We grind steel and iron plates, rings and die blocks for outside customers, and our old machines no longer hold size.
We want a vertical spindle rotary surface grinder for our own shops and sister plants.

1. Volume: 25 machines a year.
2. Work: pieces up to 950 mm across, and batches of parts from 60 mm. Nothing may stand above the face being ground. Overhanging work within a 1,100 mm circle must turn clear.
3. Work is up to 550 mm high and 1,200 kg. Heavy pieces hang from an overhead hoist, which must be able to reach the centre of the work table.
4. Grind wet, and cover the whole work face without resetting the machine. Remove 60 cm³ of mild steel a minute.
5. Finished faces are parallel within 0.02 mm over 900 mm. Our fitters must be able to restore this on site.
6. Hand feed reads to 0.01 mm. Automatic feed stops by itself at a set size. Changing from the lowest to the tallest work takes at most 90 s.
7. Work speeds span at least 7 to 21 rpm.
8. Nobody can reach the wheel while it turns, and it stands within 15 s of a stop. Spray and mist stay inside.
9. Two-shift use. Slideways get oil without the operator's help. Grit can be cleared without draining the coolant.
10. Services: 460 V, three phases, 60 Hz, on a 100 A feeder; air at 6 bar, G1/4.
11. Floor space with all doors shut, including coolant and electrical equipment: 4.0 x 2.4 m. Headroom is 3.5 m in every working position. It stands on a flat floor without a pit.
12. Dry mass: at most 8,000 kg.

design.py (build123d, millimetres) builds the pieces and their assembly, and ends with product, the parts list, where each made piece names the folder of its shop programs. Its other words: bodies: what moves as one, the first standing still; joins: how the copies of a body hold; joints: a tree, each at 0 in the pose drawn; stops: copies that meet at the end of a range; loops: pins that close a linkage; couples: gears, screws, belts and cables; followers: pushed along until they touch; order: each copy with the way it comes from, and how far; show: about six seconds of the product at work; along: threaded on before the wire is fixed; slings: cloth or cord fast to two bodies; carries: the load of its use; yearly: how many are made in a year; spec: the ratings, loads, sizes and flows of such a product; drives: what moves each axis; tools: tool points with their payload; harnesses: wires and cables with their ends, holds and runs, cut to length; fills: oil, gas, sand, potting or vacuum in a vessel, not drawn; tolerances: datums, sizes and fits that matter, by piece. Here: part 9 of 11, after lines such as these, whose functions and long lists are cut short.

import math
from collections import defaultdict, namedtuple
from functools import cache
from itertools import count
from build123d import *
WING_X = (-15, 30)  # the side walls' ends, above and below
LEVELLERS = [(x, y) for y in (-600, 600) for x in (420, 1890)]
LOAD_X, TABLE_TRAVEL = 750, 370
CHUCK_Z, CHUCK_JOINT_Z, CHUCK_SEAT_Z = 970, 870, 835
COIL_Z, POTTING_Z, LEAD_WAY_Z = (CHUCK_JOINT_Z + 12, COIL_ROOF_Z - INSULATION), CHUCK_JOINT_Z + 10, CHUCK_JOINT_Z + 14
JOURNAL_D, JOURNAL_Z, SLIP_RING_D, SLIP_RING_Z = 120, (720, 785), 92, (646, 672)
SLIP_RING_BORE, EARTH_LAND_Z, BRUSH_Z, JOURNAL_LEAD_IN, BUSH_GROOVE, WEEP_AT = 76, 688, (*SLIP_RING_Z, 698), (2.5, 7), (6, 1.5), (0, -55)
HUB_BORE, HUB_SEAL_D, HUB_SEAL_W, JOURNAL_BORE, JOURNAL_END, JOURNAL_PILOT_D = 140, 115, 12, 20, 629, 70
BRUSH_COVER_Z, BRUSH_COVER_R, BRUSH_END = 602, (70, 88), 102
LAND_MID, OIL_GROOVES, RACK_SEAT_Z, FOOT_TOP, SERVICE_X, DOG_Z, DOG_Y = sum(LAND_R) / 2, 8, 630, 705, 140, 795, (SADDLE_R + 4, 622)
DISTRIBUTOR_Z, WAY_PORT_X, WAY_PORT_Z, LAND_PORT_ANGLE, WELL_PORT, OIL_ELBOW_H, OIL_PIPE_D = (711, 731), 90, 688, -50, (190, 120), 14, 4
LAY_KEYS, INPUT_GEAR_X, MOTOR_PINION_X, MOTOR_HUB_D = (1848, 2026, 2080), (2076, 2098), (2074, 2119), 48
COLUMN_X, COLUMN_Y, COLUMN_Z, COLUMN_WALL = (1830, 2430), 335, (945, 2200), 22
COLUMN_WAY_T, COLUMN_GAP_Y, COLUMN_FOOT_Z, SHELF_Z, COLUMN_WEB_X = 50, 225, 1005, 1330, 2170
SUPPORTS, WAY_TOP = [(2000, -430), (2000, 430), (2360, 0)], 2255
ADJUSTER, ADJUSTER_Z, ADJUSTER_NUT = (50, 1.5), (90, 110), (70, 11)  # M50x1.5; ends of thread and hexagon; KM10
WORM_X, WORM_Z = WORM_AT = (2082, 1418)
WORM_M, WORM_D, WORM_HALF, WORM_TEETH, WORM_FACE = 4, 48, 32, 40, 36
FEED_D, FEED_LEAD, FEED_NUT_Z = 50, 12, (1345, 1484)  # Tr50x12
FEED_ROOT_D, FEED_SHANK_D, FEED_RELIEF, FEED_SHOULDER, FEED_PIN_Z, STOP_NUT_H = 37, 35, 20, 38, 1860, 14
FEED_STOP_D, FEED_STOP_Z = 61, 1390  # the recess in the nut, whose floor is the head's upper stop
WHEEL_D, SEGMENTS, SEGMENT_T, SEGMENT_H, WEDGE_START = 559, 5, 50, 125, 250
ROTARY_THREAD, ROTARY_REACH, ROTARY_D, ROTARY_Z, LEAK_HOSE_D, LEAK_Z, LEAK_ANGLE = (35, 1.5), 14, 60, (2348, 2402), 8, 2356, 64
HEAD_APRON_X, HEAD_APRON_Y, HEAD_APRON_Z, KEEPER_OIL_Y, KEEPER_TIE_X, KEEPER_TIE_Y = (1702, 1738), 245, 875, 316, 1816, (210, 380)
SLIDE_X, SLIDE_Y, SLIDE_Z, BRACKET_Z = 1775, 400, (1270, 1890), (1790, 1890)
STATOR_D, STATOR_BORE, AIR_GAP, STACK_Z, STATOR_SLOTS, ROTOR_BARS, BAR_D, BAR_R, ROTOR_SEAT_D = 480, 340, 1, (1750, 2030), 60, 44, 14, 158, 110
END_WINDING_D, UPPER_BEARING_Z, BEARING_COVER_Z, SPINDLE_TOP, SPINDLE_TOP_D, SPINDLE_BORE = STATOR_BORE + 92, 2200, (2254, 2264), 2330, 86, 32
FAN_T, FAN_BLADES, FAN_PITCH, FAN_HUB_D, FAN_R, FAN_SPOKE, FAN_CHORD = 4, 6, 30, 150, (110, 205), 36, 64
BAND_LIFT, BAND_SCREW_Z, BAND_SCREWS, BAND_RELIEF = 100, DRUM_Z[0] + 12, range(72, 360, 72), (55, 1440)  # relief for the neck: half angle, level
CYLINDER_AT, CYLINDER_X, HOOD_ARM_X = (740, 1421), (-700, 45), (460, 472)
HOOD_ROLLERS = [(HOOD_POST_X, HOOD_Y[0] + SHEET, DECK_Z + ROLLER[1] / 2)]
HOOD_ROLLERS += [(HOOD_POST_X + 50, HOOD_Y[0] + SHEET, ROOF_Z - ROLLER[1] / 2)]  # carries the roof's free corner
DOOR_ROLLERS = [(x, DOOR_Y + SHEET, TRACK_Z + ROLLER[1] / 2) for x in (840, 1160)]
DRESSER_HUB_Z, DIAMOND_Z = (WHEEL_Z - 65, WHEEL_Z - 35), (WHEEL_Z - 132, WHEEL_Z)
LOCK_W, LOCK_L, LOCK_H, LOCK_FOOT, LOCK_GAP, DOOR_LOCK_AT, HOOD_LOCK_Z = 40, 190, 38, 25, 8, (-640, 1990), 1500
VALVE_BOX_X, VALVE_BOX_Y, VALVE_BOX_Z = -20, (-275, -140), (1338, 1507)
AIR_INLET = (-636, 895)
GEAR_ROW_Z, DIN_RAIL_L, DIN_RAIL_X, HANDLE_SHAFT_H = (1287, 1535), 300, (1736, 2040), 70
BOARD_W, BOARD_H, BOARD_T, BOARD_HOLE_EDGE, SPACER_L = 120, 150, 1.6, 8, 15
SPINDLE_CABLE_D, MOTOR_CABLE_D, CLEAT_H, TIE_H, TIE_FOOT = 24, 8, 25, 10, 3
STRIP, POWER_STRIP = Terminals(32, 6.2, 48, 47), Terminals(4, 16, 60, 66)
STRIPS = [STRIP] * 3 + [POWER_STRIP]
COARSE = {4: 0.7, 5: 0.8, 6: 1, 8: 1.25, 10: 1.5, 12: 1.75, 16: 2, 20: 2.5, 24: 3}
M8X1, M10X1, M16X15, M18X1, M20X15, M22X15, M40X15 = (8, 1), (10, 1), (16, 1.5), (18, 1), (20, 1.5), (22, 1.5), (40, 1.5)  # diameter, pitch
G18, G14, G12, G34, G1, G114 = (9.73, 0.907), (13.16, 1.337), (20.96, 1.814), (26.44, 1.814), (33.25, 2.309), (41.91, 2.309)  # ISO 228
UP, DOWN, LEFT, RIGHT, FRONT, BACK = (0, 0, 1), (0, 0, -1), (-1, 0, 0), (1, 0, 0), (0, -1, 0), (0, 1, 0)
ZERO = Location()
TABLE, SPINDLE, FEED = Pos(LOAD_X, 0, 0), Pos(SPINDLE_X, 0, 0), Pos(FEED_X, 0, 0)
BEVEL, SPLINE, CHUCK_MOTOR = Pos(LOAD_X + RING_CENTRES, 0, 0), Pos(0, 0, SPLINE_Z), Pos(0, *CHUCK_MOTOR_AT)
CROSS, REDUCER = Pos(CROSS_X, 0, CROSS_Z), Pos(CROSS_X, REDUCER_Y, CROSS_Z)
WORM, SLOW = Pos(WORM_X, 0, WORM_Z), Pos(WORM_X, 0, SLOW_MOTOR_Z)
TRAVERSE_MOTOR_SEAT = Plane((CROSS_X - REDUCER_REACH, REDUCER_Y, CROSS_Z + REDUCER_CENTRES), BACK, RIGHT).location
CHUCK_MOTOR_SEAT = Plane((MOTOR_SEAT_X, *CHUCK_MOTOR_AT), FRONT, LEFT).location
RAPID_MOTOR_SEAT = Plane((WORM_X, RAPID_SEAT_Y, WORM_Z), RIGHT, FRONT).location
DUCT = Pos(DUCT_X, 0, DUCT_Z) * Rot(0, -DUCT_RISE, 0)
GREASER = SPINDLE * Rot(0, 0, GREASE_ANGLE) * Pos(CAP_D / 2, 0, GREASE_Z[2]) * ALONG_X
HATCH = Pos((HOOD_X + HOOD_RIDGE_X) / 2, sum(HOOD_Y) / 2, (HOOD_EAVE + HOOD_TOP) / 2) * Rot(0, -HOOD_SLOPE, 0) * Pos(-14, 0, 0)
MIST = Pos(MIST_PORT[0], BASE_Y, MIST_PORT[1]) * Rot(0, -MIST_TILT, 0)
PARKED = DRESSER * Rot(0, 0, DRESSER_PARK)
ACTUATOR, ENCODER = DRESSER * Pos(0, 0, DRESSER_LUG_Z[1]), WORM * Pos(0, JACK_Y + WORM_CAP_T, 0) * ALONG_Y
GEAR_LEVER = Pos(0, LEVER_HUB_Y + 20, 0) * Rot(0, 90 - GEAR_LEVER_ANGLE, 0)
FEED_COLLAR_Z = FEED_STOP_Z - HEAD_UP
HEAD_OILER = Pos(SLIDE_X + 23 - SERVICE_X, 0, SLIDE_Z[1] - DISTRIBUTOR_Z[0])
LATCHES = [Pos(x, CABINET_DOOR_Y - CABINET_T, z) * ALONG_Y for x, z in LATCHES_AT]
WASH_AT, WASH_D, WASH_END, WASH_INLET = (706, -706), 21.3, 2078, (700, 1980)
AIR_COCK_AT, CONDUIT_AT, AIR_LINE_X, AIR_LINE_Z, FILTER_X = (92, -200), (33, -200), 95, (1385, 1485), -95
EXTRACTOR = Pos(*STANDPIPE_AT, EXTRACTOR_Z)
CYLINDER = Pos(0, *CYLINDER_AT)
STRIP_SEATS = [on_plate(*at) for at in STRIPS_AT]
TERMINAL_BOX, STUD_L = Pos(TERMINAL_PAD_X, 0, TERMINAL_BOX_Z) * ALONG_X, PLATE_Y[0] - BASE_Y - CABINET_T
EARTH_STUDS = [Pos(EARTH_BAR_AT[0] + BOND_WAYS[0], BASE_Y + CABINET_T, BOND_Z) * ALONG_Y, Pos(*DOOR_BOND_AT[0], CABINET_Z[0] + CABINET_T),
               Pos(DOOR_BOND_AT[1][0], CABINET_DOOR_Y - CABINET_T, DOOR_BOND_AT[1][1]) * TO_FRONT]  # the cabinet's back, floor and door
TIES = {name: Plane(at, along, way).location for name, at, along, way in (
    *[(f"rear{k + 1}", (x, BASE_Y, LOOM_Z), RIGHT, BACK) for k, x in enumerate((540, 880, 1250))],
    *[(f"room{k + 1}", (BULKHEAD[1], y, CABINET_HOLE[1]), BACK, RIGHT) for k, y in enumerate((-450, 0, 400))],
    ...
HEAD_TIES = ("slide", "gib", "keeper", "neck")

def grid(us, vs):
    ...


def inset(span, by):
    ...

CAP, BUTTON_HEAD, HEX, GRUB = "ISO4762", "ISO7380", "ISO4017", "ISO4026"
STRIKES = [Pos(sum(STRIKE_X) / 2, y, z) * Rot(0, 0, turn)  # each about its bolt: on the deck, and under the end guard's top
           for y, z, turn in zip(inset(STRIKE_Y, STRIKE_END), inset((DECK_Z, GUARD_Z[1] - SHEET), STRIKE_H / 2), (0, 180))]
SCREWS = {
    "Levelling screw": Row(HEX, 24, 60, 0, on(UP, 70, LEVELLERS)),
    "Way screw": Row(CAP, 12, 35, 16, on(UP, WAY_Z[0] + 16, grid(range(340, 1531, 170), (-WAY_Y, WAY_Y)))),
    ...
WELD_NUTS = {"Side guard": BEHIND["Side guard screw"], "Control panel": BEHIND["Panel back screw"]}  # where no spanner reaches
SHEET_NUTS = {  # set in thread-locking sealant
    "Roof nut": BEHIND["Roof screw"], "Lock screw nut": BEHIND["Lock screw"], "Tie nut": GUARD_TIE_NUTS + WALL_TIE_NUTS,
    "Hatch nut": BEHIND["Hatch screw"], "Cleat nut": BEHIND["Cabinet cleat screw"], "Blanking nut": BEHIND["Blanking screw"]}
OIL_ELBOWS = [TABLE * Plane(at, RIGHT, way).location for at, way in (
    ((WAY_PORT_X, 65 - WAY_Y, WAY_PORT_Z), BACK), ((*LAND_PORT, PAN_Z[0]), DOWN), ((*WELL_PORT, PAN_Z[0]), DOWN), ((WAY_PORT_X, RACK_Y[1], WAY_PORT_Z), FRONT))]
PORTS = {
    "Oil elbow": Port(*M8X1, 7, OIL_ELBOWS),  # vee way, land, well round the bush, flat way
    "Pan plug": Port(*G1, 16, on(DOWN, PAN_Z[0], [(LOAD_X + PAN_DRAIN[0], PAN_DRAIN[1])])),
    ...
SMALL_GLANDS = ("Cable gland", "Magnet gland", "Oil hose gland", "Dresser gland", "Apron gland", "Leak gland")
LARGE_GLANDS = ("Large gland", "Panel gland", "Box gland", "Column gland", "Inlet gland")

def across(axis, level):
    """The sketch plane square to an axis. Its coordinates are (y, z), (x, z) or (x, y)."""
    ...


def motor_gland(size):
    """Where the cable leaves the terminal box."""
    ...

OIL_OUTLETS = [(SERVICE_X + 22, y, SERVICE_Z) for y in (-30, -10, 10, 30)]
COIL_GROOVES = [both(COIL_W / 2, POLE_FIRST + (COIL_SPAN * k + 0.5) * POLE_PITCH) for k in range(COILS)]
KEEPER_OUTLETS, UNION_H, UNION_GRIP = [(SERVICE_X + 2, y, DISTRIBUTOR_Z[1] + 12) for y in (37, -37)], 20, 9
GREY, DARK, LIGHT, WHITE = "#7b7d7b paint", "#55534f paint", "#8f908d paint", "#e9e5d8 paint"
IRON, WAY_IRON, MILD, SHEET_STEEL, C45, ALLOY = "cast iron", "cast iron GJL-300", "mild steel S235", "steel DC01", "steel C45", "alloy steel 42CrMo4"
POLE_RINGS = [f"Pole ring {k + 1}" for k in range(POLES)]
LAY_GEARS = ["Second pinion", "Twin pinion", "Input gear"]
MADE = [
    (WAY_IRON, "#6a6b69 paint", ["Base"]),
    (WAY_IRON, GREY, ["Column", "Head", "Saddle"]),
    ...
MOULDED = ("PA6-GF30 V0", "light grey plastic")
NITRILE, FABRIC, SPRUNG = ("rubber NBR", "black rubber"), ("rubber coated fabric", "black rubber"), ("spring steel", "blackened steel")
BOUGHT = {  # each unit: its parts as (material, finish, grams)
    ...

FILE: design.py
    "weld-on hinge 16 x 80 with stop": {"Hinge pin": (MILD, LIGHT, 150), "Hinge eye": (MILD, LIGHT, 60)},
    "moulded way wiper 110 x 24, NBR on a steel back": {"Head wiper": (*NITRILE, 45)},
    "grease nipple M8x1, DIN 71412 A, straight": {"Grease nipple": ("steel", "zinc steel", 4.4)},
    "reusable hose end with socket, G1 male, for 25 mm hose": {"Supply tail": ("brass", "brass", 240)},
    "oil-resistant water hose 25 x 33, 10 bar, 3.1 m": {"Supply hose": ("rubber NBR", "black rubber", 1400)},
    "pipe clip DIN 3016 32 x 15": {"Pipe clip": ("steel", "zinc steel", 30)},
    "hose tail G3/4 male for 19 mm hose": {"Branch tail": ("brass", "brass", 95)},
    "fused main switch, 3 poles, 600 V 100 A, class J fuses, side operated, twin load terminals": {"Isolator": (*MOULDED, 2300)},
    "padlockable rotary handle 66 x 66, nose M22 x 1.5, square shaft 8": {"Main handle": ("PA6-GF30", "#b3261e plastic", 160)},
    "braking motor starter 50 hp: contactor 80 A 600 V, DC injection brake 80 A, control 24 V DC, overload relay 55 to 70 A, safe standstill monitor": {
        "Spindle starter": (*MOULDED, 3400)},
    "set of six motor protective breakers 600 V, trip blocks 1 to 12 A, on a comb busbar 63 A": {"Breaker set": (*MOULDED, 2240)},
    "motor contactor 12 A 600 V, three poles, coil 24 V DC 2.4 W with diode": {"Contactor": (*MOULDED, 370)},
    "chuck inverter 3 kW, 460 V, 7.2 A, with safe torque off": {"Inverter": ("aluminium", "dark grey plastic", 2200)},
    "control transformer 2 kVA, 460 V to 260 V 6 A and 120 V 4 A, with fused outputs": {"Transformer": ("steel", "blackened steel", 22000)},
    "switching supply for the rail, 120 V to 24 V DC 10 A": {"Power supply": ("aluminium", "aluminium", 600)},
    "two-channel emergency stop and guard relay 45 wide, 24 V, contacts 6 A": {"Safety relay": ("PA6-GF30 V0", "#e0b820 plastic", 320)},
    "compact logic controller, 22 inputs, 16 outputs of 2 A, 24 V 10 W": {"Logic controller": (*MOULDED, 590)},
    "top-hat rail 35 x 7.5, EN 60715, 300 long": {"DIN rail": ("steel", "zinc steel", 105)},
    "screw-on end clamp for a 35 mm rail": {"End clamp": ("PA6", "#9a9c9a plastic", 14)},
    "open finger duct 40 x 65, 600 long": {"Wire duct": ("PVC", "#9a9c9a plastic", 170)},
    "earth bar, eight screw terminals to 25 mm2": {"Earth bar": ("brass", "brass", 280)},
    "hexagon spacer M5 x 15, male and female": {"Board spacer": ("brass", "chrome", 6)},
    "quarter-turn latch with square key, rear mounted, nose M22 x 1.5": {"Latch housing": ("zinc", "chrome", 90), "Latch cam": ("steel", "zinc steel", 50)},
}
HEADS = {CAP: "Cap screw", BUTTON_HEAD: "Button screw", HEX: "Hex screw", GRUB: "Set screw"}
SCREW_NAMES = {name: f"{HEADS[row.standard]} M{row.d}x{row.length}" for name, row in SCREWS.items()}
SERIALS = defaultdict(lambda: count(1))
ROW_COPIES = {name: [f"{kind}-{next(SERIALS[kind])}" for _ in SCREWS[name].seats] for name, kind in SCREW_NAMES.items()}
SHARED = {  # standard parts that serve in several places: the copies of each use, in the order of the assembly
    "Nut M6": {f"{sheet} nut": len(seats) for sheet, seats in WELD_NUTS.items()} | {use: len(seats) for use, seats in SHEET_NUTS.items()},
    "Nut M22": {"Diamond nut": 1, "Cylinder nut": 1, "Latch nut": len(LATCHES), "Handle nut": 1},
    "Circlip 20": {"Shifter circlip": 1, "Roller circlip": len(HOOD_ROLLERS + DOOR_ROLLERS)},
    "Circlip 40": {"Pinion circlip": 1, "Shaft circlip": 1, "Dresser circlip": 1},
    "Key 6x32": {"Lever key": 1, "Handwheel key": 1},
    "Dowel pin 8x30": {"Gear lid dowel": 2, "Fork pin": 1, "Lever stop pin": 1, "Stator pin": 1},
    "Spring pin 5x40": {"Gear pin": 1, "Crank pin": 1, "Actuator pin": 1},
    "Key 8x40": {"Cross shaft key": 2, "Layshaft key": len(LAY_KEYS), "Worm shaft key": 3},
    **{f"Gearbox bearing {ring_name}": {f"Neck bearing {ring_name}": 1, f"Lid bearing {ring_name}": 1} for ring_name in ("outer", "inner")},
    **{f"Worm bearing {ring_name}": {f"Layshaft bearing {ring_name}": 2, f"Worm shaft bearing {ring_name}": 2} for ring_name in ("outer", "inner")},
    "Shaft seal 20": {"Shifter seal": 1},
    "Shaft seal 115": {"Hub seal": 1, "Spindle seal": 1},
    "Slip ring": {"Slip ring": 2, "Earth ring": 1},
    "Cross beam": {"Slot stiffener": 1, "Hood beam": 1},
    "Roller pin": {"Roller pin": len(HOOD_ROLLERS + DOOR_ROLLERS), "Flap bolt": len(STRIKES)},
    "Carriage bush": {"Dresser bush": 2, "Carriage bush": 2},
    "Shaft seal": {"Shaft seal": 1, "Dresser seal": 1},
    "Spring pin 8x70": {"Feed screw pin": 1, "Dresser arm pin": 1},
    "Friction washer 20": {"Lever friction washer": 1, "Dial friction washer": 1},
    "Thick washer": {"Cross shaft washer": 2, "Gib washer": 2, "Cabinet washer": len(SCREWS["Cabinet screw"].seats)},
    "Face seal": {"Brush cover seal": 1, "Motor seal": 1},
    "Cable gland": {name: len(PORTS[name].seats) for name in SMALL_GLANDS},
    "Shaft seal 30": {"Worm seal": 2},
    "Drain plug": {"Pan plug": 1, "Trap plug": 1, "Tank plug": 1},
    "Feed stop nut": {"Feed stop nut": 1, "Feed top nut": 1},
    "Proximity switch": {"Table sensor": 2, "Head sensor": 2},
    "Sensor nut": {"Sensor nut": 2, "Head sensor nut": 2},
    "Weld bush": {"Plate stud": 4, "Earth stud": len(EARTH_STUDS)},
    "Brush": {"Brush": len(BRUSH_Z), "Clutch brush": 2},
    "Oil elbow": {"Oil elbow": 4, "Head elbow": 4, "Keeper elbow": 2},
    "Large gland": {name: len(PORTS[name].seats) for name in LARGE_GLANDS},
    "Large gland nut": {"Large gland nut": 4, "Panel gland nut": 1},
    "Cable gland nut": {"Cable gland nut": 2, "Dresser gland nut": 1},
}
KIND_OF = {use: kind for kind, uses in SHARED.items() for use in uses}
ROW_COPIES |= {use: [f"{kind}-{next(SERIALS[kind])}" for _ in range(SHARED[kind][use])] for use, kind in KIND_OF.items()}
ROW_COPIES |= {f"{use}-{k + 1}": [copy] for use in KIND_OF for k, copy in enumerate(ROW_COPIES[use])}
COUNTS = {name: len(port.seats) for name, port in PORTS.items()} | {
    "Levelling pad": 4, "Column adjuster": 3, "Adjuster nut": 3, "Rotor bar": ROTOR_BARS, "Wedge": SEGMENTS, "Segment": SEGMENTS,
    "Button body": 12, "Button nut": 12, "Black button": 6, **dict.fromkeys(("Roller pin", "Roller"), len(HOOD_ROLLERS + DOOR_ROLLERS)),
    "Terminal strip": 3, "Tie mount": len(TIES), "Head wiper": 4, "DIN rail": 3, "Wire duct": 3, "End clamp": 6, "Contactor": 6} | dict.fromkeys([
        "Left way cover", "Right way cover", "Hose clip", "Flat wiper", "Vee wiper", "Sensor nut", "Cross shaft washer", "Cable clamp",
        "Guard lock", "Tongue", "Door bush", "Air union", "Mist elbow", "Core cover", "Table buffer", "Apron guide", "Rear ledge", "Flap strike", "Wash inlet",
        "Table stop", "Cross shaft bush", "Flap hinge pin", "Flap hinge eye", "Thrust bearing washer", "Thrust bearing race",
        "Worm cap", "Keeper", "Spindle bearing outer", "Spindle bearing inner", "Rotor ring", "Duct half", "Rod post", "Carriage bush",
        "Door arm", "Handle block", "Door lug", "Red button", "Selector knob", "Panel end", "Air line", "Standpipe flange", "Cabinet end", "Hinge pin", "Hinge eye",
        "Latch housing", "Latch cam"], 2)


def thread(male, d, pitch, axis, span, at=(0, 0)):
    ends = [tuple(across(axis, level).from_local_coords(at)) for level in span]
    return {"male": male, "d": d, "pitch": pitch, "from": ends[0], "to": ends[1]}


def threads_for(name, place=ZERO, part=slice(None)):
    """The tapped holes that a row of screws or fittings finds in a bought unit."""
    row = SCREWS.get(name) or PORTS[name]
    grip, pitch = (row.grip, COARSE[row.d]) if name in SCREWS else (0, row.pitch)
    ends = [[tuple((place.inverse() * seat * Pos(0, 0, -z)).position) for z in (grip, row.length + 2 * pitch)] for seat in row.seats[part]]
    return [{"male": False, "d": row.d, "pitch": pitch, "from": a, "to": b} for a, b in ends]


THREADS = {KIND_OF.get(name, name): [thread(True, port.d, port.pitch, "Z", (0, -port.length))] for name, port in PORTS.items()} | {
    "Proximity switch": [thread(True, *M18X1, "Z", (20, -PORTS["Table sensor"].length))],
    "Sensor nut": [thread(False, *M18X1, "Z", (0, 4))],
    "Saddle": [thread(False, 12, COARSE[12], "Y", (DOG_Y[0], DOG_Y[0] - 19), (0, DOG_Z))],
    "Table dog": [thread(True, 12, COARSE[12], "Y", (DOG_Y[0] - 4, DOG_Y[0] - 16))],
    "Bevel case": threads_for("Spline tube screw", BEVEL) + threads_for("Spline boot screw", BEVEL, slice(4)),
    "Tank socket": [thread(False, *G1, "Z", (0, 22))],
    "Pump tee": [thread(True, WASH_D, G12[1], "X", (-30, -46), (0, 38)), thread(True, *G114, "Z", (0, -14)), thread(False, *G1, "Z", (58, 76))],
    "Wash inlet": [thread(False, WASH_D, G12[1], "Z", (0, 16))],
    "Column": [thread(False, *ADJUSTER, "Z", (COLUMN_Z[0], COLUMN_FOOT_Z), at) for at in SUPPORTS],
    "Column adjuster": [thread(True, *ADJUSTER, "Z", (0, ADJUSTER_Z[0]))],
    "Adjuster nut": [thread(False, *ADJUSTER, "Z", (0, ADJUSTER_NUT[1]))],
    "Feed nut": [thread(False, FEED_D, FEED_LEAD, "Z", (FEED_STOP_Z, FEED_NUT_Z[1]))],
    "Feed screw": [thread(True, FEED_D, FEED_LEAD, "Z", (FEED_COLLAR_Z, BRACKET_Z[0])),
                   *[thread(True, FEED_SHANK_D, 1.5, "Z", span) for span in ((FEED_COLLAR_Z - STOP_NUT_H, FEED_COLLAR_Z - 3), (BRACKET_Z[1], BRACKET_Z[1] + STOP_NUT_H + 2))]],
    "Latch housing": [thread(True, *M22X15, "Z", (0, 16))],
    "Main handle": [thread(True, *M22X15, "Z", (0, -16))],

    "Board spacer": [thread(True, 5, COARSE[5], "Z", (0, -PORTS["Board spacer"].length)), thread(False, 5, COARSE[5], "Z", (SPACER_L, SPACER_L - 11))],
    "Feed stop nut": [thread(False, FEED_SHANK_D, 1.5, "Z", (0, STOP_NUT_H))],
    "Spindle nut": [thread(False, 120, 2, "Z", (0, 24))],
    "Rotor nut": [thread(False, 105, 2, "Z", (0, 22))],
    "Top nut": [thread(False, 90, 2, "Z", (0, 20))],
    "Traverse motor": threads_for("Traverse motor screw", TRAVERSE_MOTOR_SEAT),
    "Rapid motor": threads_for("Rapid motor screw", RAPID_MOTOR_SEAT),
    "Chuck motor": threads_for("Chuck motor screw", CHUCK_MOTOR_SEAT),
    "Slow motor": threads_for("Slow motor screw", SLOW),
    "Reducer case": threads_for("Reducer screw", REDUCER),
    "Switch box": threads_for("Switch lid screw"),
    "Encoder hub": threads_for("Encoder screw", ENCODER),
    "Controller case": threads_for("Controller screw"),
    "Valve body": threads_for("Valve screw") + threads_for("Supply tail", part=slice(1, 2)) + threads_for("Branch tail"),
    "Valve box": threads_for("Valve box screw") + [thread(False, d, pitch, "Z", (VALVE_BOX_Z[0], VALVE_BOX_Z[0] + 13), at)
                                                   for d, pitch, at in ((13.16, 1.337, AIR_COCK_AT), (20, 1.5, CONDUIT_AT))],
    "Extractor": threads_for("Standpipe screw", EXTRACTOR, slice(4, 8)),
    "Air cock": [thread(True, 13.16, 1.337, "Z", (0, 11))],
    "Cable gland nut": [thread(False, *M16X15, "Z", (0, 4))],
    "Diamond": [thread(True, *M22X15, "Z", inset(DIAMOND_Z, 12))],
    "Union rotor": [thread(True, *ROTARY_THREAD, "Z", (SPINDLE_TOP + FAN_T, SPINDLE_TOP - ROTARY_REACH))],
    "Large gland nut": [thread(False, *M40X15, "Z", (0, 5))],
    "Weld bush": [thread(False, 8, COARSE[8], "Z", (0, STUD_L))],
    "Terminal box": threads_for("Box gland", TERMINAL_BOX),
    "Air filter": [thread(True, 16, 2, "X", (WING_X[0], WING_X[0] + 20), AIR_INLET), thread(False, *G14, "X", (FILTER_X - 22, FILTER_X - 6), AIR_INLET)],
    "Grease cup": [thread(True, 10, 1, "Z", (0, -8))],
    "Brush": [thread(True, 16, 1.5, "Y", (70, BRUSH_COVER_R[1]))],
    "Cylinder barrel": threads_for("Cylinder fitting", CYLINDER) + [thread(True, 22, 1.5, "X", (CYLINDER_X[1], CYLINDER_X[1] + 22))],
    "Cylinder rod": [thread(True, 10, 1.25, "X", (HOOD_ARM_X[0], HOOD_ARM_X[1] + 10))],
    "Nut M22": [thread(False, *M22X15, "Z", (0, 10))],
    "Button body": [thread(True, 30, 1.5, "Z", (0, -18))],
    "Button nut": [thread(False, 30, 1.5, "Z", (0, 6))],
    "Hose coupler": [thread(False, WASH_D, 1.814, "Z", (0, 16))],
    "Pump": [thread(False, 41.91, 2.309, "X", (81, 95), (0, 37))],
}
PIECES = {name: {"folder": name.lower().replace(" ", "_"), "material": material, "finish": finish} for material, finish, names in MADE for name in names}
PIECES |= {name: {"bought": unit, **dict(zip(("material", "finish", "grams"), part))} for unit, parts in BOUGHT.items() for name, part in parts.items()}
PIECES |= {SCREW_NAMES[name]: {"bought": f"{row.standard} M{row.d}x{row.length}", "finish": "blackened steel"} for name, row in SCREWS.items()}
PIECES |= {name: {**PIECES[name], "threads": threads} for name, threads in THREADS.items()}
PIECES |= {name: {**PIECES[name], "flexible": True} for name in ("Left way cover", "Right way cover", "Spline boot")}


def copies(*names):
    """All copies of the pieces, rows of screws or uses named; a name with a number is that copy alone."""
    return [c for name in names for c in ROW_COPIES.get(name) or ([name] if "-" in name else [f"{name}-{k + 1}" for k in range(COUNTS.get(name, 1))])]


def of_hood(*names):
    return [copy for name in names for copy in copies(name)[:len(HOOD_ROLLERS)]]


def of_door(*names):
    return [copy for name in names for copy in copies(name)[len(HOOD_ROLLERS):]]


def joined(how, to, *names):
    return [[copy, copies(to)[0], how] for copy in copies(*names)]


def paired(how, these, those):
    return [[a, b, how] for a, b in zip(copies(these), copies(those))]


def put(way, travel, *names, **more):
    return {"put": [c for name in names for c in ([name] if name[0] == "@" else copies(name))], "from": way, "travel": travel, **more}


def led(path, *names):
    return {"put": [c for name in names for c in ([name] if name[0] == "@" else copies(name))], "path": path}


def group(name, first, *steps):
    return {"group": name, "steps": [{"put": copies(first) if isinstance(first, str) else copies(*first)}, *steps]}


def fasten(*names, part=slice(None)):
    """Steps that drive rows of screws or fittings, one step for each way that they face."""
    steps = []
    for name in names:
        row, ways = SCREWS.get(name) or PORTS[name], {}
        for copy, seat in list(zip(copies(name), row.seats))[part]:
            ways.setdefault(tuple(round(v, 6) + 0 for v in seat.z_axis.direction), []).append(copy)
        steps += [put(way, row.length + 2, *alike) for way, alike in ways.items()]
    return steps


def reach(name, *legs, part=slice(None)):
    """Steps for screws in tight places: one at a time, each led on along the legs."""
    row = SCREWS[name]
    return [led([tuple(seat.z_axis.direction * (row.length + 2)), *legs], copy) for copy, seat in list(zip(copies(name), row.seats))[part]]


def weld_nuts(sheet):
    return [put(tuple(-at.z_axis.direction), 20, nut) for nut, at in zip(copies(f"{sheet} nut"), WELD_NUTS[sheet])]


def sheet_nuts(use, *legs, part=slice(None)):
    """Steps for the nuts behind a sheet; in corners they are led on along the legs."""
    return [led([tuple(at.z_axis.direction * -15), *legs], nut) for nut, at in list(zip(copies(use), SHEET_NUTS[use]))[part]]


def tie_mounts(where, *legs):
    chosen = [(k, tuple(at.z_axis.direction * 60)) for k, (name, at) in enumerate(TIES.items()) if name.startswith(where)]
    return [led([way, *legs], copies(name)[k]) for k, way in chosen for name in ("Tie mount", "Tie screw")]


def hinge(name, on_body, at, axis, **more):
    return {"name": name, "type": "hinge", "on": on_body, "moves": name, "at": at, "axis": axis, **more}


def slide(name, on_body, at, axis, span, **more):
    return {"name": name, "type": "slide", "on": on_body, "moves": name, "at": at, "axis": axis, "range": span, **more}


def couple(follows, drive, ratio, *between, **more):
    return {"follows": follows, "drive": drive, "ratio": ratio, "between": copies(*between), **more}


def stop(joint, at, *between):
    return {"joint": joint, "at": at, "between": copies(*between)}


LATCH_NAMES = ("lower latch", "upper latch")
RAIL_GEAR = [("Power supply", "Safety relay", "Logic controller"), ("Contactor",), ("Breaker set",)]
HATCH_OUT, DUCT_OUT, ACROSS_ARM = tuple(HATCH.z_axis.direction), tuple(DUCT.x_axis.direction), tuple(PARKED.y_axis.direction)
ORDER = [
    {"put": copies("Base")},
    put(DOWN, 30, "Levelling pad"),
    *[led([(0, 0, 52), (0, math.copysign(120, y), 0)], screw) for screw, (_, y) in zip(copies("Levelling screw"), LEVELLERS)],
    put(FRONT, 50, "Door rail"), *fasten("Rail screw"), put(FRONT, 20, "Rating plate"),
    *tie_mounts("room1", (0, 300, 0)), *tie_mounts("room3", (0, -300, 0)), *tie_mounts(("rear", "room2", "room4")),
    put(DOWN, 30, "Pipe clip"), *fasten("Pipe clip screw"),
    put(UP, 400, "Flat way", "Vee way"), *fasten("Way screw"), put(UP, 300, "Table stop"), *fasten("Stop screw", "Table buffer"),
    # traverse
    put(FRONT, 60, "Cross shaft bush-1"), put(BACK, 60, "Cross shaft bush-2"), put(BACK, 520, "Cross shaft"), put(FRONT, 110, "Cross shaft seal"),
    put(UP, 20, "Cross shaft key"), put(FRONT, 120, "Rack pinion"),
    put(BACK, 130, "Reducer case", "Reducer output", "Reducer worm"), *reach("Reducer screw", (0, -40, 0), part=slice(2)),
    *reach("Reducer screw", (-60, -40, 0), part=slice(2, 3)), *reach("Reducer screw", (60, -40, 0), part=slice(3, 4)),
    put(FRONT, 20, "Cross shaft washer-1"), put(BACK, 20, "Cross shaft washer-2"), *fasten("Cross shaft screw"),
    put(LEFT, 50, "Traverse motor", "Traverse motor shaft"), *reach("Traverse motor screw", part=slice(2)),
    *reach("Traverse motor screw", (0, -40, 0), (0, 0, -90), part=slice(2, 3)), *reach("Traverse motor screw", part=slice(3, 4)),
    # saddle
    group("spline tube", "Spline tube", put(RIGHT, 20, "Spline tube flange"), put(LEFT, 20, "Spline tube end")),
    group("saddle", "Saddle", put(UP, 130, "Centre bush"), put(DOWN, 20, "Hub seal"), *fasten("Pan plug", "Pan oil gauge", "Oil elbow"),
          put(DOWN, 30, "Oil distributor"), *fasten("Distributor screw"), put(DOWN, 30, "Cable clamp"), *fasten("Cable clamp screw"),
          put(DOWN, 60, "Rack"), *fasten("Rack screw"),
          put(DOWN, 30, "Bevel box seal"), put(DOWN, 110, "Bevel case", "Bevel output", "Bevel sleeve"), *fasten("Bevel box screw"), put(UP, 60, "Chuck pinion"), put(UP, 20, "Pinion circlip"),
          put(DOWN, 30, "Brush cover seal"), put(DOWN, 30, "Brush cover"), *fasten("Brush cover screw"), led([(-15, 0, 0), (0, 0, -120)], "@spline tube"), *fasten("Spline tube screw")),
    put(UP, 500, "@saddle"), led([(0, 17, 0), (300, 0, 0), (0, -60, 0)], "Table dog"),
    put(UP, 250, "Flat wiper", "Vee wiper"), put(UP, 110, "Left way cover", "Right way cover", "Spline boot"),
    *reach("Way cover screw", (60, 0, 0), part=slice(4)), *fasten("Way cover screw", part=slice(4, 8)),
    *fasten("Way wiper screw", "Spline boot screw", "Table sensor", "Magnet socket"), put(FRONT, 80, "Magnet gland", "Oil hose gland"), put(BACK, 50, "Sensor nut"),
    put(BACK, 30, "Oil pump"), *fasten("Oil pump screw"),
    # chuck gearbox, through the base's end
    group("gear case", "Gear case", put(LEFT, 20, "Shaft seal"), put(FRONT, 20, "Shifter seal"), put(RIGHT, 20, "Gear lid dowel"),
          *fasten("Gear oil filler", "Gear oil union")),
    put(RIGHT, 720, "@gear case"), *fasten("Gear case screw"), put(RIGHT, 45, "Gear oil gauge"),
    group("splined shaft", "Splined shaft", put(LEFT, 830, "Neck bearing outer", "Neck bearing inner"), put(LEFT, 810, "Shaft circlip")),
    put(RIGHT, 1350, "@splined shaft"), put(RIGHT, 650, "Neck circlip"),
    group("layshaft", "Layshaft", put(UP, 20, "Layshaft key"), put(LEFT, 90, LAY_GEARS[0]), *[put(RIGHT, 130, name) for name in LAY_GEARS[1:]],
          *[put(way, 30, f"Layshaft bearing outer-{k}", f"Layshaft bearing inner-{k}") for k, way in ((1, LEFT), (2, RIGHT))]),
    group("fork", "Shifter fork", put(BACK, 30, "Fork pin"), put(LEFT, 120, "Fork rod"), put(UP, 30, "Detent plunger", "Detent ball"),
          put(BACK, 30, "Shifter crank")),
    group("cluster", "Sliding gear", put(RIGHT, 30, "Fourth gear"), put(RIGHT, 40, "Gear pin"), put(FRONT, 100, "@fork"), put(DOWN, 60, "@layshaft")),
    put(RIGHT, 660, "@cluster"),  # in mesh, with the crank hung on its pin
    put(RIGHT, 400, "Lid bearing outer", "Lid bearing inner"),  # warmed, it slips on as far as the splines
    group("shifter shaft", "Shifter shaft", put(FRONT, 110, "Shifter circlip")), put(FRONT, 640, "@shifter shaft"), put(RIGHT, 60, "Crank pin"),
    group("motor", ("Chuck motor", "Chuck motor shaft"), put(LEFT, 70, "Motor pinion"), *fasten("Motor pinion screw")),
    group("chuck motor", "Gear case lid", put(RIGHT, 60, "Motor seal"),
          put(RIGHT, 130, "@motor"), *fasten("Chuck motor screw")),
    put(RIGHT, 100, "Gear case gasket"), put(RIGHT, 470, "@chuck motor"), *fasten("Gear lid screw"), put(RIGHT, 20, "End cover"), *fasten("End cover screw"),
    put(FRONT, 150, "Gear cover"), *fasten("Gear cover screw"), put(FRONT, 60, "Lever friction washer", "Lever stop pin"), put(UP, 20, "Lever key"),
    put(FRONT, 60, "Lever hub"), put(FRONT, 20, "Lever washer"), *fasten("Lever screw"), put(tuple(GEAR_LEVER.z_axis.direction), 40, "Gear lever"),
    # chuck
    group("chuck", "Chuck body", put(UP, 20, *POLE_RINGS), put(DOWN, 80, "Coil liner"), put(DOWN, 80, "Chuck winding"), {"put": copies("Chuck potting"), "in_place": "poured"},
          put(DOWN, 20, "Chuck seal"), put(DOWN, 20, "Chuck plate"), *fasten("Chuck screw"),
          put(DOWN, 30, "Ring gear", "Chuck journal"), *fasten("Ring gear screw", "Journal screw"), put(DOWN, 100, "Earth ring"), put(DOWN, 70, "Slip ring sleeve"),
          put(DOWN, 60, "Slip ring-2"), put(DOWN, 30, "Slip ring-1")),
    put(UP, 350, "@chuck"), led([(0, 60, 0), (0, 0, -90)], "Brush"),
    # column and feed
    group("feed nut", "Feed nut", put(RIGHT, 20, "Worm wheel key"), put(UP, 90, "Worm wheel"),
          put(DOWN, 40, "Thrust bearing washer-1", "Thrust bearing race-1"), put(UP, 55, "Thrust bearing washer-2", "Thrust bearing race-2")),
    *[group(f"worm cap {k}", f"Worm cap-{k}", put(way, 20, f"Worm seal-{k}")) for k, way in ((1, FRONT), (2, BACK))],
    *[group(f"adjuster {k}", f"Column adjuster-{k}", put(DOWN, 90, f"Adjuster nut-{k}")) for k in (1, 2, 3)],
    group("column", "Column", put(UP, 220, "@adjuster 1"), put(UP, 220, "@adjuster 2"), led([(0, 0, 90), (200, 0, 0)], "@adjuster 3"),
          put(LEFT, 320, "Jack case"), put(UP, 900, "@feed nut"), put(UP, 800, "Jack shim"), put(UP, 800, "Jack lid"), *fasten("Jack screw"), *fasten("Grease nipple", part=slice(1)),
          put(FRONT, 640, "Worm shaft", lead=math.pi * WORM_M, at=(WORM_X, 0, WORM_Z)),
          put(FRONT, 560, "Worm shaft bearing outer-1", "Worm shaft bearing inner-1"), put(BACK, 270, "Worm shaft bearing outer-2", "Worm shaft bearing inner-2"),
          put(FRONT, 550, "@worm cap 1"), *[led([(0, 195, 0), (0, 0, 950)], name) for name in ("Worm shim", "@worm cap 2")],
          put(BACK, 260, "Feed encoder", "Encoder hub"), *fasten("Worm cap screw", "Encoder screw"),
          put(UP, 20, "Worm shaft key-3"), put(FRONT, 540, "Feed brake", "Feed brake hub"), *fasten("Brake screw"),
          put(UP, 20, "Worm shaft key-1"), put(BACK, 100, "Coupling"), put(BACK, 60, "Rapid motor", "Rapid motor shaft"), *fasten("Rapid motor screw"),
          put(FRONT, 20, "Core cover-1"), put(BACK, 20, "Core cover-2"), *fasten("Core cover screw", "Head sensor", "Column gland"), *tie_mounts("column"),
          put(BACK, 50, "Head sensor nut-1"), put(FRONT, 50, "Head sensor nut-2"), put(FRONT, 20, "Cleat-5"), *reach("Hose cleat screw", (0, -25, 0), (0, 0, 120)),
          put(LEFT, 30, "Splash apron"), *fasten("Apron screw")),
    put(UP, 200, "@column"), *reach("Column bolt", (0, -400, 0), part=slice(1)), *reach("Column bolt", (0, 400, 0), part=slice(1, 2)),
    *reach("Column bolt", (300, 0, 0), part=slice(2, 3)),
    # head
    group("stator", "Stator core", {"put": copies("Stator winding"), "in_place": "wound"}),
    group("rotor", "Rotor core", put(UP, 310, "Rotor bar"), put(DOWN, 30, "Rotor ring-1"), put(UP, 30, "Rotor ring-2")),
    group("spindle", "Spindle", put(UP, 900, "Bearing cap"), put(UP, 860, "Spindle bearing outer-1", "Spindle bearing inner-1"),
          put(UP, 820, "Spindle bearing outer-2", "Spindle bearing inner-2"), put(UP, 780, "Spindle nut")),
    group("quill", "Dresser quill", put(DOWN, 55, "Dresser bush-1"), put(UP, 70, "Dresser bush-2"), put(DOWN, 20, "Dresser seal")),
    group("dresser drive", "Dresser shaft", put(UP, 30, "Dresser circlip"), put(UP, 30, "Dresser actuator", "Actuator shaft"), put(ACROSS_ARM, 45, "Actuator pin")),
    group("head", "Head", put(UP, 520, "@stator"), put(DOWN, 140, "Spindle seal"), put(DOWN, 860, "@spindle"), *fasten("Bearing cap screw"),
          led([(20, 0, 0), (0, 0, 560)], "Rotor key"), put(UP, 620, "@rotor"), put(UP, 320, "Rotor nut"),
          put(UP, 170, "Top shield"), *fasten("Shield screw"), put(UP, 150, "Preload spring"), put(UP, 150, "Top bearing outer", "Top bearing inner"),
          put(UP, 120, "Top nut"), put(UP, 90, "Bearing cover"), *fasten("Bearing cover screw"), put(UP, 60, "Fan"), *fasten("Fan screw", "Grease plug"),
          put(UP, 30, "Rotary union", "Union rotor"), put(DOWN, 30, "Head apron"), *fasten("Head apron screw"),
          put(RIGHT, 20, "Terminal box"), *fasten("Terminal box screw", "Box gland", "Head elbow"), *fasten("Grease nipple", part=slice(1, 2)),
          put(BACK, 40, "Stator pin"), put(UP, 30, "Head oiler"), *fasten("Head oiler screw"), put(UP, 120, "Top apron"), *fasten("Top apron screw", "Apron gland"),
          put(DOWN, 45, "@quill"), put(UP, 520, "@dresser drive"), *fasten("Actuator screw"), put(DOWN, 40, "Dresser arm"), put(ACROSS_ARM, 75, "Dresser arm pin")),
    group("splash wall", "Splash wall", put(LEFT, 20, "Apron guide")), put(UP, 1400, "@splash wall"),
    put(UP, 900, "Feed screw"), put(UP, 1400, "@head"), put(UP, 20, "Gib washer-1"), put(UP, 20, "Gib washer-2"), put(UP, 640, "Gib"), *fasten("Gib screw"),
    *[group(f"keeper {k + 1}", f"Keeper-{k + 1}", *fasten("Keeper elbow", part=slice(k, k + 1))) for k in range(2)],
    put(BACK, 120, "@keeper 1"), put(FRONT, 120, "@keeper 2"), *fasten("Keeper screw"),
    led([(-5, 0, 0), (0, -220, 0)], "Head wiper-1"), led([(-5, 0, 0), (0, 220, 0)], "Head wiper-2"), put(UP, 380, "Head wiper-3", "Head wiper-4"), *fasten("Head wiper screw"),
    put(UP, 30, "Feed top nut"), put(BACK, 110, "Feed screw pin"),
    led([(0, 0, -16), (70, 0, 0), (0, 0, 135), (450, 0, 0)], "Feed stop nut"), put(RIGHT, 20, "Column cover"), *fasten("Column cover screw"),
    led([(0, 0, -130 - BAND_LIFT), (-700, 0, 0)], "Wheel guard"), *fasten("Band screw"),
    group("wheel", "Wheel plate", put(DOWN, 20, "Holder ring"), *fasten("Holder screw"), put(DOWN, 110, "Segment"), put(DOWN, 160, "Wedge"), *fasten("Wedge screw")),
    led([(0, 0, -175), (-700, 0, 0)], "@wheel"), put(DOWN, 220, "Nose screw"),
    group("feed box", "Feed box", put(BACK, 70, "Slow motor", "Slow motor shaft"), *fasten("Slow motor screw"), put(FRONT, 110, "Slow pinion"), *tie_mounts("feed"),
          *fasten("Trap plug")),
    put(FRONT, 460, "@feed box"), *fasten("Feed box screw"),
    group("clutch", "Clutch hub", put(BACK, 30, "Slow gear")), put(FRONT, 280, "@clutch"), put(UP, 20, "Worm shaft key-2"), put(FRONT, 230, "Clutch rotor"),
    led([(45, 0, 0), (0, -80, 0)], "Clutch brush"),
    # guards
    group("guard", "End guard", put(RIGHT, 20, "End ledge"), *fasten("Blanking screw"), *sheet_nuts("Blanking nut"),
          put(DOWN, 20, "Flap strike-2"), put(FRONT, 20, "Guard rim"), put(BACK, 60, "Rear guard"), put(FRONT, 60, "Rear baffle"), put(FRONT, 20, "Drip ledge"),
          put(BACK, 20, "Mist elbow-1"), put(BACK, 150, "Mist elbow-2"), put(BACK, 20, "Rim seal"), put(BACK, 20, "Cylinder bracket"), *fasten("Cylinder bracket screw"),
          put(LEFT, 20, "Valve box"), *fasten("Valve box screw"), put(UP, 80, "Rod post"), *fasten("Rod post screw")),
    put(BACK, 20, "Cleat-1", "Cleat-2"), *fasten("Cleat screw"), *tie_mounts((*HEAD_TIES, "apron", "splash")), put(UP, 20, "Flap strike-1"), *fasten("Strike screw"),
    led([(-45, 0, 0), (0, 0, 1500)], "@guard"), *fasten("End guard screw"),
    *reach("Guard foot screw", (0, 0, 125)),
    *[led([(0, -3, 0), (0, 0, 60), (0, -170, 0), (along, 0, 0), (0, 0, 1400)], ledge) for ledge, along in zip(copies("Rear ledge"), (260, -550))], *fasten("Ledge screw"),
    put(RIGHT, 20, "Guard lock-1"), put(BACK, 20, "Guard lock-2"), *fasten("Lock screw"),
    *tie_mounts(("wall", "guard", "oil")), *sheet_nuts("Lock screw nut"), *sheet_nuts("Tie nut", part=slice(4)),
    *sheet_nuts("Tie nut", (0, -60, 0), (0, 0, 900), part=slice(4, 7)), *sheet_nuts("Tie nut", part=slice(7, None)),
    *fasten("Cable gland", part=slice(2, 3)), *fasten("Conduit fitting"), put(LEFT, 440, "Nozzle pipe"),
    put(DOWN, 70, "Diamond"), put(DOWN, 70, "Diamond nut"),
    group("side guard", "Side guard", *weld_nuts("Side guard")), put(UP, 1300, "@side guard"), *fasten("Side guard screw"),
    group("hood front", "Hood front", put(BACK, 20, "Flap frame"), put(LEFT, 20, "Flap bolt"),
          put(BACK, 20, "Hood gasket"), put(BACK, 20, "Hood pane"), put(BACK, 20, "Hood pane frame"), *fasten("Hood window screw")),
    group("hood", "Hood roof", put(HATCH_OUT, 20, "Hatch"), *fasten("Hatch screw"), *sheet_nuts("Hatch nut"),
          put(BACK, 20, "Hood back"), put(FRONT, 20, "Hood beam"), put(FRONT, 20, "Hood header"),
          put(RIGHT, 20, "Hood post"), put(FRONT, 20, "Hood stile"), put(BACK, 30, *of_hood("Roller pin")),
          put(LEFT, 20, "Flap hinge pin", "Flap hinge eye"), put(FRONT, 30, "@hood front"),
          put(BACK, 20, "Hood carriage"), *fasten("Carriage screw"), put(BACK, 20, "Hood arm"), put(LEFT, 50, "Carriage bush-1"), put(RIGHT, 50, "Carriage bush-2"),
          put(BACK, 20, *of_hood("Roller")), put(BACK, 20, *of_hood("Roller circlip")), put(LEFT, 20, "Hood wiper", "Tongue-2"),
          *fasten("Tongue screw", part=slice(2, 4))),
    led([(250, 0, 0), (0, 0, 1500)], "@hood"), put(LEFT, 800, "Hood rod"), *fasten("Hood rod screw"),
    put(LEFT, 450, "Cylinder barrel", "Cylinder rod"), put(RIGHT, 20, "Cylinder nut", "Rod nut"), *fasten("Cylinder fitting"),
    group("roof", "Roof", put(UP, 20, "Roof stiffener", "Wash pipe"), put(UP, 60, "Slot stiffener"), put(DOWN, 20, "Hose coupler", "Wash inlet-1")),
    put(UP, 400, "@roof"), *fasten("Roof screw"), *sheet_nuts("Roof nut", part=slice(2)), *sheet_nuts("Roof nut", (-360, 0, 0), part=slice(2, 3)),
    *sheet_nuts("Roof nut", part=slice(3, None)), put(UP, 60, "Slot lip"),
    group("door", "Door", put(FRONT, 20, "Door stile", "Upper door pad", "Lower door pad", "Handle block"), put(FRONT, 60, "Door arm"),
          put(FRONT, 40, "Door handle", "Door grip"), put(BACK, 20, "Door lug", "Tongue lug", *of_door("Roller pin")), put(BACK, 20, *of_door("Roller")),
          put(BACK, 20, *of_door("Roller circlip")), put(LEFT, 20, "Tongue-1"), *fasten("Tongue screw", part=slice(2)),
          put(BACK, 20, "Drip lip", "Door gasket"), put(BACK, 20, "Door pane"), put(BACK, 20, "Door pane frame"), *fasten("Door window screw"),
          put(BACK, 50, "Door wiper", "Jamb seal"), put(BACK, 50, "Wiper strip"), *fasten("Wiper screw"), put(FRONT, 20, "Door sign")),
    group("door guide", "Door guide", put(LEFT, 40, "Door bush-1"), put(RIGHT, 40, "Door bush-2")), put(FRONT, 100, "@door guide"), *fasten("Door guide screw"),
    led([(40, 0, 0), (0, 0, 7), (0, -100, 0)], "@door"), put(RIGHT, 800, "Door rod"), *fasten("Door rod screw"),
    # cooling air
    group("air cap", "Air cap", *fasten("Inlet gland", "Leak gland"), put(tuple(GREASER.z_axis.direction), 20, "Grease cup")),
    put(UP, 140, "@air cap"), *reach("Air cap screw", (0, 0, 70), (350, 0, 100), part=slice(1)), *fasten("Air cap screw", part=slice(1, 3)),
    group("duct", "Duct half-1", put(BACK, 20, "Duct half-2"), put(DUCT_OUT, 20, "Duct flange")),
    put(DUCT_OUT, 40, "@duct"), *fasten("Duct screw"),
    # controls
    put(FRONT, 60, "Console gasket"), put(FRONT, 60, "Console", "Switch box"), *fasten("Console screw", "Switch box screw"),
    # cabinet
    group("switchgear", "Mounting plate", put(BACK, 20, "DIN rail"), *fasten("DIN rail screw"),
          put(LEFT, DIN_RAIL_L, "End clamp-2", "End clamp-4"), put(RIGHT, DIN_RAIL_L, "End clamp-5"),
          *[put(BACK, 130, name) for name in copies(*[name for row in RAIL_GEAR for name in row])],
          put(LEFT, 60, "End clamp-1", "End clamp-3"), put(RIGHT, 60, "End clamp-6"),
          put(BACK, 130, "Terminal strip", "Power strip", "Wire duct", "Earth bar"), *fasten("Strip screw", "Wire duct screw", "Earth bar screw"),
          *fasten("Board spacer"), put(BACK, 20, "Chuck board", "Inverter", "Spindle starter"), *fasten("Board screw", "Inverter screw", "Starter screw"), *tie_mounts("riser")),
    group("cabinet", "Cabinet", put(DOWN, 20, "Cabinet end-1"), put(UP, 20, "Cabinet end-2"),
          put(BACK, 20, "Plate stud", "Earth stud-1"), put(UP, 20, "Earth stud-2"), *fasten("Earth stud screw", part=slice(2)),
          put(FRONT, 20, "Cleat-3", "Cleat-4"), *fasten("Cabinet cleat screw"), *sheet_nuts("Cleat nut"),
          *fasten("Cable gland", part=slice(2)), *fasten("Large gland", "Dresser gland"),
          *[put(tuple(-seat.z_axis.direction), 60, nut) for name in ("Cable gland", "Dresser gland", "Large gland") for nut, seat in zip(copies(f"{name} nut"), PORTS[name].seats)],
          put(BACK, 320, "@switchgear"), *fasten("Plate screw"), put(RIGHT, 70, "Main handle"), led([(-70, 0, 0), (0, 260, 0)], "Handle nut"),
          led([(-15, 0, 0), (0, 320, 0)], "Isolator"), *fasten("Isolator screw")),
    put(BACK, 100, "@cabinet"), put(BACK, 20, "Cabinet washer"), *fasten("Cabinet screw", "Frame earth screw"), put(BACK, 340, "Transformer"), *fasten("Transformer screw"),
    # covers and control panel, once the wires are in
    group("feed cover", "Feed cover", put(FRONT, 40, "Feed cover bush")),
    put(FRONT, 180, "@feed cover"), *fasten("Feed cover screw"),
    put(FRONT, 140, "Feed dial"), put(UP, 80, "Dial screw"), put(FRONT, 60, "Dial friction washer"),
    group("handwheel", "Handwheel", put(BACK, 60, "Safety bush", "Safety sleeve")),
    put(UP, 20, "Handwheel key"), put(FRONT, 60, "@handwheel"), put(FRONT, 30, "Handwheel cap"), *fasten("Handwheel screw"),
    group("panel", "Panel post", put(BACK, 20, "Post web"), put(DOWN, 20, "Post foot"), put(UP, 20, "Post head"), put(UP, 20, "Panel end-1"), put(UP, 20, "Control panel"),
          *weld_nuts("Control panel"), put(UP, 20, "Panel end-2"),
          put(FRONT, 20, "Controller case"), *fasten("Controller screw"),
          put(FRONT, 70, "Button body-11", "Button body-12", "Selector knob"), put(BACK, 70, "Button nut-11", "Button nut-12"),
          put(FRONT, 30, "Valve body", "Valve lever", "Valve grip"), put(BACK, 90, "Valve screw"), *fasten("Branch tail"),
          *fasten("Supply tail", part=slice(1, 2))),
    put(RIGHT, 400, "@panel"), *reach("Panel post screw", (0, 0, 20), (0, -300, 0), part=slice(2)), *fasten("Panel post screw", part=slice(2, 4)),
    group("buttons", "Button plate", put(FRONT, 70, *copies("Button body")[:10], "Black button", "Red button", "Emergency stop", "Head raise button"),
          put(BACK, 70, *copies("Button nut")[:10])),
    put(FRONT, 40, "Plate gasket"), put(FRONT, 90, "@buttons"), put(FRONT, 20, "Left console cover", "Right console cover"), *fasten("Console plate screw"),
    group("panel back", "Panel back", *fasten("Panel gland"), put(FRONT, 20, "Panel gland nut")),
    led([(0, 25, 0), (400, 0, 0)], "@panel back"), *fasten("Panel back screw"), put(FRONT, 20, "Switch lid"), *fasten("Switch lid screw"),
    put(FRONT, 20, "Gallery cover"), *fasten("Gallery cover screw"), put(RIGHT, 100, "Back guard"), *fasten("Back guard screw"),
    group("cabinet door", "Cabinet door", put(FRONT, 30, "Earth stud-3"), *fasten("Earth stud screw", part=slice(2, 3)),
          put(FRONT, 30, "Cabinet seal"), put(FRONT, 30, "Latch housing", "Latch cam"), put(BACK, 20, "Latch nut")),
    led([(18, 0, 0), (0, 50, 0)], "@cabinet door"), put(RIGHT, 20, "Hinge pin", "Hinge eye"),
    # coolant, mist and air
    group("pan", "Pan floor", put(FRONT, 40, "Tank front"), put(BACK, 40, "Tank weir")),
    group("tank", "Tank floor", put(UP, 20, "Tank outer wall"), put(UP, 460, "@pan"), put(UP, 640, "Tank inner wall"),
          put(UP, 460, "Tank baffle"), put(BACK, 20, "Tank socket"), *fasten("Tank plug"), put(UP, 200, "Tank deck"),
          put(BACK, 20, "Tank eye"), put(UP, 370, "Pump"), *fasten("Pump screw"),
          put(RIGHT, 20, "Pump tee"), put(UP, 20, "Wash inlet-2"), *fasten("Supply tail", part=slice(1))),
    put(LEFT, 20, "Drain grating"), *fasten("Grating screw"), led([(-1400, 0, 0)], "@tank"), *fasten("Tank screw"),
    group("lid", "Tank lid", put(UP, 20, "Lid handle")), put(UP, 200, "@lid"),
    group("standpipe", "Standpipe", put(DOWN, 20, "Standpipe flange-1"), put(UP, 20, "Standpipe flange-2"), put(LEFT, 100, "Mist branch")),
    put(UP, 100, "@standpipe"), put(UP, 50, "Extractor"), *reach("Standpipe screw", part=slice(2)),
    *reach("Standpipe screw", (-70, 0, 0), part=slice(2, 3)), *reach("Standpipe screw", part=slice(3, 7)),
    *reach("Standpipe screw", (70, 0, 0), (0, 300, 0), part=slice(7, 8)),
    {"put": copies("Supply hose"), "in_place": "threaded"},
    group("mist hose", "Mist hose", put(tuple(MIST.x_axis.direction), 60, "Hose clip")), put(tuple(-MIST.x_axis.direction), 70, "@mist hose"),
    put(LEFT, 30, "Air filter"), put(DOWN, 20, "Air cock"), put(DOWN, 25, "Air pipe"), put(BACK, 860, "Air line"), put(BACK, 20, "Air union"),
]


def spot(seat, *at):
    return tuple((seat * Pos(*at)).position)


def end(copy, by, at, out):
    return {"on": copies(copy)[0], "by": by, "at": tuple(at), "out": out}


def hold(copy, at, along):
    return {"by": copies(copy)[0], "at": at, "along": along}


def hose(name, kind, d, start, finish, *between, **holds):
    return {"name": name, "ends": {"a": start, "b": finish}, "holds": holds, "runs": [["a", *between, "b"]], "cables": [{"kind": kind, "d": d, "from": "a", "to": "b"}]}


def oil_line(name, k, *between, **holds):
    """From outlet k of the head's distributor to its elbow."""
    seat = PORTS["Head elbow"].seats[k]
    return hose(name, "PA hose", OIL_PIPE_D, end("Head oiler", "fitting", spot(HEAD_OILER, *OIL_OUTLETS[k]), RIGHT),
                end(f"Head elbow-{k + 1}", "fitting", spot(seat, 17, 0, OIL_ELBOW_H), tuple(seat.x_axis.direction)), *between, **holds) | {
        "after": "@guard" if holds else "Head oiler-1"}


def table_line(name, k, long):
    """From outlet k of the table's distributor round to its elbow."""
    start, finish = spot(TABLE, *OIL_OUTLETS[k]), spot(OIL_ELBOWS[k], 17, 0, OIL_ELBOW_H)
    turn = (LOAD_X + (195 if k in (0, 3) else 245), (start[1] + finish[1]) / 2, (start[2] + finish[2]) / 2)
    return hose(name, "PA hose", OIL_PIPE_D, end("Oil distributor", "fitting", start, RIGHT), end(f"Oil elbow-{k + 1}", "fitting", finish, RIGHT),
                long, turn) | {"after": "Oil distributor-1"}


def keeper_line(name, k):
    """From top outlet k of the head's distributor, round the column's way, to its keeper."""
    seat, side = PORTS["Keeper elbow"].seats[k], 1 - 2 * k
    return hose(name, "PA hose", OIL_PIPE_D, end("Head oiler", "fitting", spot(HEAD_OILER, *KEEPER_OUTLETS[k]), UP),
                end(f"Keeper elbow-{k + 1}", "fitting", spot(seat, 17, 0, OIL_ELBOW_H), tuple(seat.x_axis.direction)),
                205, "inner", KEEPER_TIE_Y[1] - KEEPER_TIE_Y[0], "outer", 195, (1857, side * 425, 1922), inner=tie(f"keeper{2 * k + 1}", OIL_PIPE_D),
                outer=tie(f"keeper{2 * k + 2}", OIL_PIPE_D)) | {"after": "@guard"}


def coil_lead(side):
    """An end of the chuck's winding: the innermost coil's goes to the lower slip ring, the outermost's to the upper one."""
    level, foot, sign = CHUCK_JOINT_Z + 3, JOURNAL_END - 10, 2 * side - 1
    x, y = LOAD_X + 5 * sign, inset(COIL_GROOVES[-side], 5)[side]
    start, finish = end("Chuck winding", "lead", (x, y, POTTING_Z), DOWN), end(f"Slip ring-{side + 1}", "solder", (LOAD_X + 36 * sign, 0, SLIP_RING_Z[side]), DOWN)
    points = [(x, y, level), (x, 0, level), (x, 0, foot), (finish["at"][0], 0, foot)]
    way = [start["at"], *points, finish["at"]]
    length = round(sum(map(math.dist, way, way[1:])) - 2.5 * len(points))  # less what the rounded corners save
    return {"name": f"Chuck lead {side + 1}", "after": "Slip ring-1", "ends": {"a": start, "b": finish},
            "runs": [{"via": ["a", length, *points, "b"], "dressed": True}], "wires": [[f"MAGNET{side + 1}", "a.1", "b.1", "1.5 mm2 PTFE white", 5]]}


Cable = namedtuple("Cable", "device kind d cores")  # cores: {the device's pin: (net, colour, amps)}; {} in a net stands for the cable's name
EARTH, WAYS_TAKEN, WIRED_AFTER = ("PE", "green-yellow", 0), defaultdict(int), "Transformer-1"
PANEL_ROWS = {}  # the rows of terminals on the mounting plate: {name: (copy, way out, {net: place})}


def tie(name, d):
    at = TIES[name]
    return {"tie": f"Tie mount-{list(TIES).index(name) + 1}", "at": tuple((at * Pos(0, 0, TIE_H + d / 2)).position), "along": tuple(at.x_axis.direction)}


def gland(name, k):
    seat = PORTS[name].seats[k]
    return hold(f"{name}-{k + 1}", tuple((seat * Pos(0, 0, 10)).position), tuple(seat.z_axis.direction))


def fan(strip, aside=0):
    """Where the cables of a loom part, before their terminals."""
    return {"at": tuple((STRIP_SEATS[strip - 1] * Pos(aside, 110 if strip < 3 else -110, 0.6 * STRIP.high)).position), "along": UP}


def boxed(copy, at, out):
    """A cable's end that is connected in a unit's terminal box, once it is laid."""
    return end(copy, "lead", at, out) | {"fitted_in_place": True}


def panel_end(copy, at, out, row):
    """Connected once the control panel stands on its post."""
    return end(copy, "ferrule", at, out) | {"row": row, "after": "@panel"}


def motor_end(name, seat, size):
    return boxed(name, (seat * Pos(motor_gland(size))).position, tuple(seat.x_axis.direction * size.gland_side))


def motor_cable(device, amps, kind="4x1.5 cable", d=MOTOR_CABLE_D):
    return Cable(device, kind, d, {1: ("{} U", "brown", amps), 2: ("{} V", "black", amps), 3: ("{} W", "grey", amps), 4: EARTH})


def lock_cable(copy, seat, links):
    """Its two contacts lie in the two channels of the stop circuit, between the links named."""
    contacts = [(f"STOP{channel}{link}", colour, 0.02) for (channel, link), colour in zip(grid("12", links), ("green", "yellow", "grey", "pink"))]
    return Cable(end(copy, "M12 8", spot(seat, 0, LOCK_W / 2 - LOCK_L - 14, LOCK_H / 2), DOWN) | {"fitted_in_place": True},
                 "8x0.34 cable", 7.2, dict(enumerate([("{} OPEN", "white", 0.4), ("0V", "brown", 0.4), *contacts], 1)))


SENSOR_CORES = [("+24V", "brown", 0.02), ("0V", "blue", 0.02), ("{} SIGNAL", "black", 0.01)]


def sensor_cable(name, k):
    seat = PORTS[name].seats[k]
    return Cable(end(f"{name}-{k + 1}", "M12 4", spot(seat, 0, 0, 44), tuple(seat.z_axis.direction)), "3x0.34 cable", 4.7, dict(zip((1, 3, 4), SENSOR_CORES)))


POWER_NETS = {"RAPID": 3, "TRAVERSE": 1.4, "PUMP": 1.7, "EXTRACTOR": 1.3, "INVERTER": 7, "CHUCK": 5.5, "TRANSFORMER": 4.5, "260V": 5, "120V": 3, "MAGNET1": 5, "MAGNET2": 5}


def is_power(net):
    return net == "PE" or net.split()[0] in POWER_NETS


def wire(net, start, finish):
    kind = net.split()[0]
    if net == "PE":
        return [net, start, finish, "2.5 mm2 600 V green-yellow", 0]
    if is_power(net):
        return [net, start, finish, f"1.5 mm2 600 V {'red' if kind == '120V' else 'black'}", POWER_NETS[kind]]
    return [net, start, finish, f"0.75 mm2 {'white' if net == '0V' else 'blue'}", {"+24V": 4, "0V": 4, "SAFE 24V": 3, "CLUTCH ON": 1.1, "BRAKE OFF": 0.85, "OILER ON": 0.9}.get(net, 0.1)]

def chained(pins):
    """Single wires from each pin of a net to its next; pins: [(net, end.pin)]. Each earth wire has a terminal of its own on the bar."""
    nets = defaultdict(list)
    for net, pin in pins:
        nets[net].append(pin)
    return [wire("PE" if net.startswith("PE") else net, *pair) for net, places in nets.items() for pair in zip(places, places[1:])]


def strip_end(strip, label, nets):
    """Takes the next free ways of a terminal strip; their other side is wired on the plate."""
    size, copy, side = STRIPS[strip - 1], "Power strip" if strip == 4 else f"Terminal strip-{strip}", 1 if strip < 3 else -1
    seat = STRIP_SEATS[strip - 1] * Pos((WAYS_TAKEN[strip] + (len(nets) - size.ways) / 2) * size.pitch, 0, 0.6 * size.high)
    WAYS_TAKEN[strip] += len(nets)
    if strip < 4:  # the earth terminals are bonded by their rail
        PANEL_ROWS[f"X{strip} {label}"] = (copy, (0, 0, side), {
            net: spot(seat, (k - (len(nets) - 1) / 2) * size.pitch, -side * size.wide / 2, 0) for k, net in enumerate(nets) if net != "PE"})
    return end(copy, "ferrule", spot(seat, 0, side * size.wide / 2, 0), (0, 0, -side)) | {"row": RIGHT, "pitch": size.pitch}
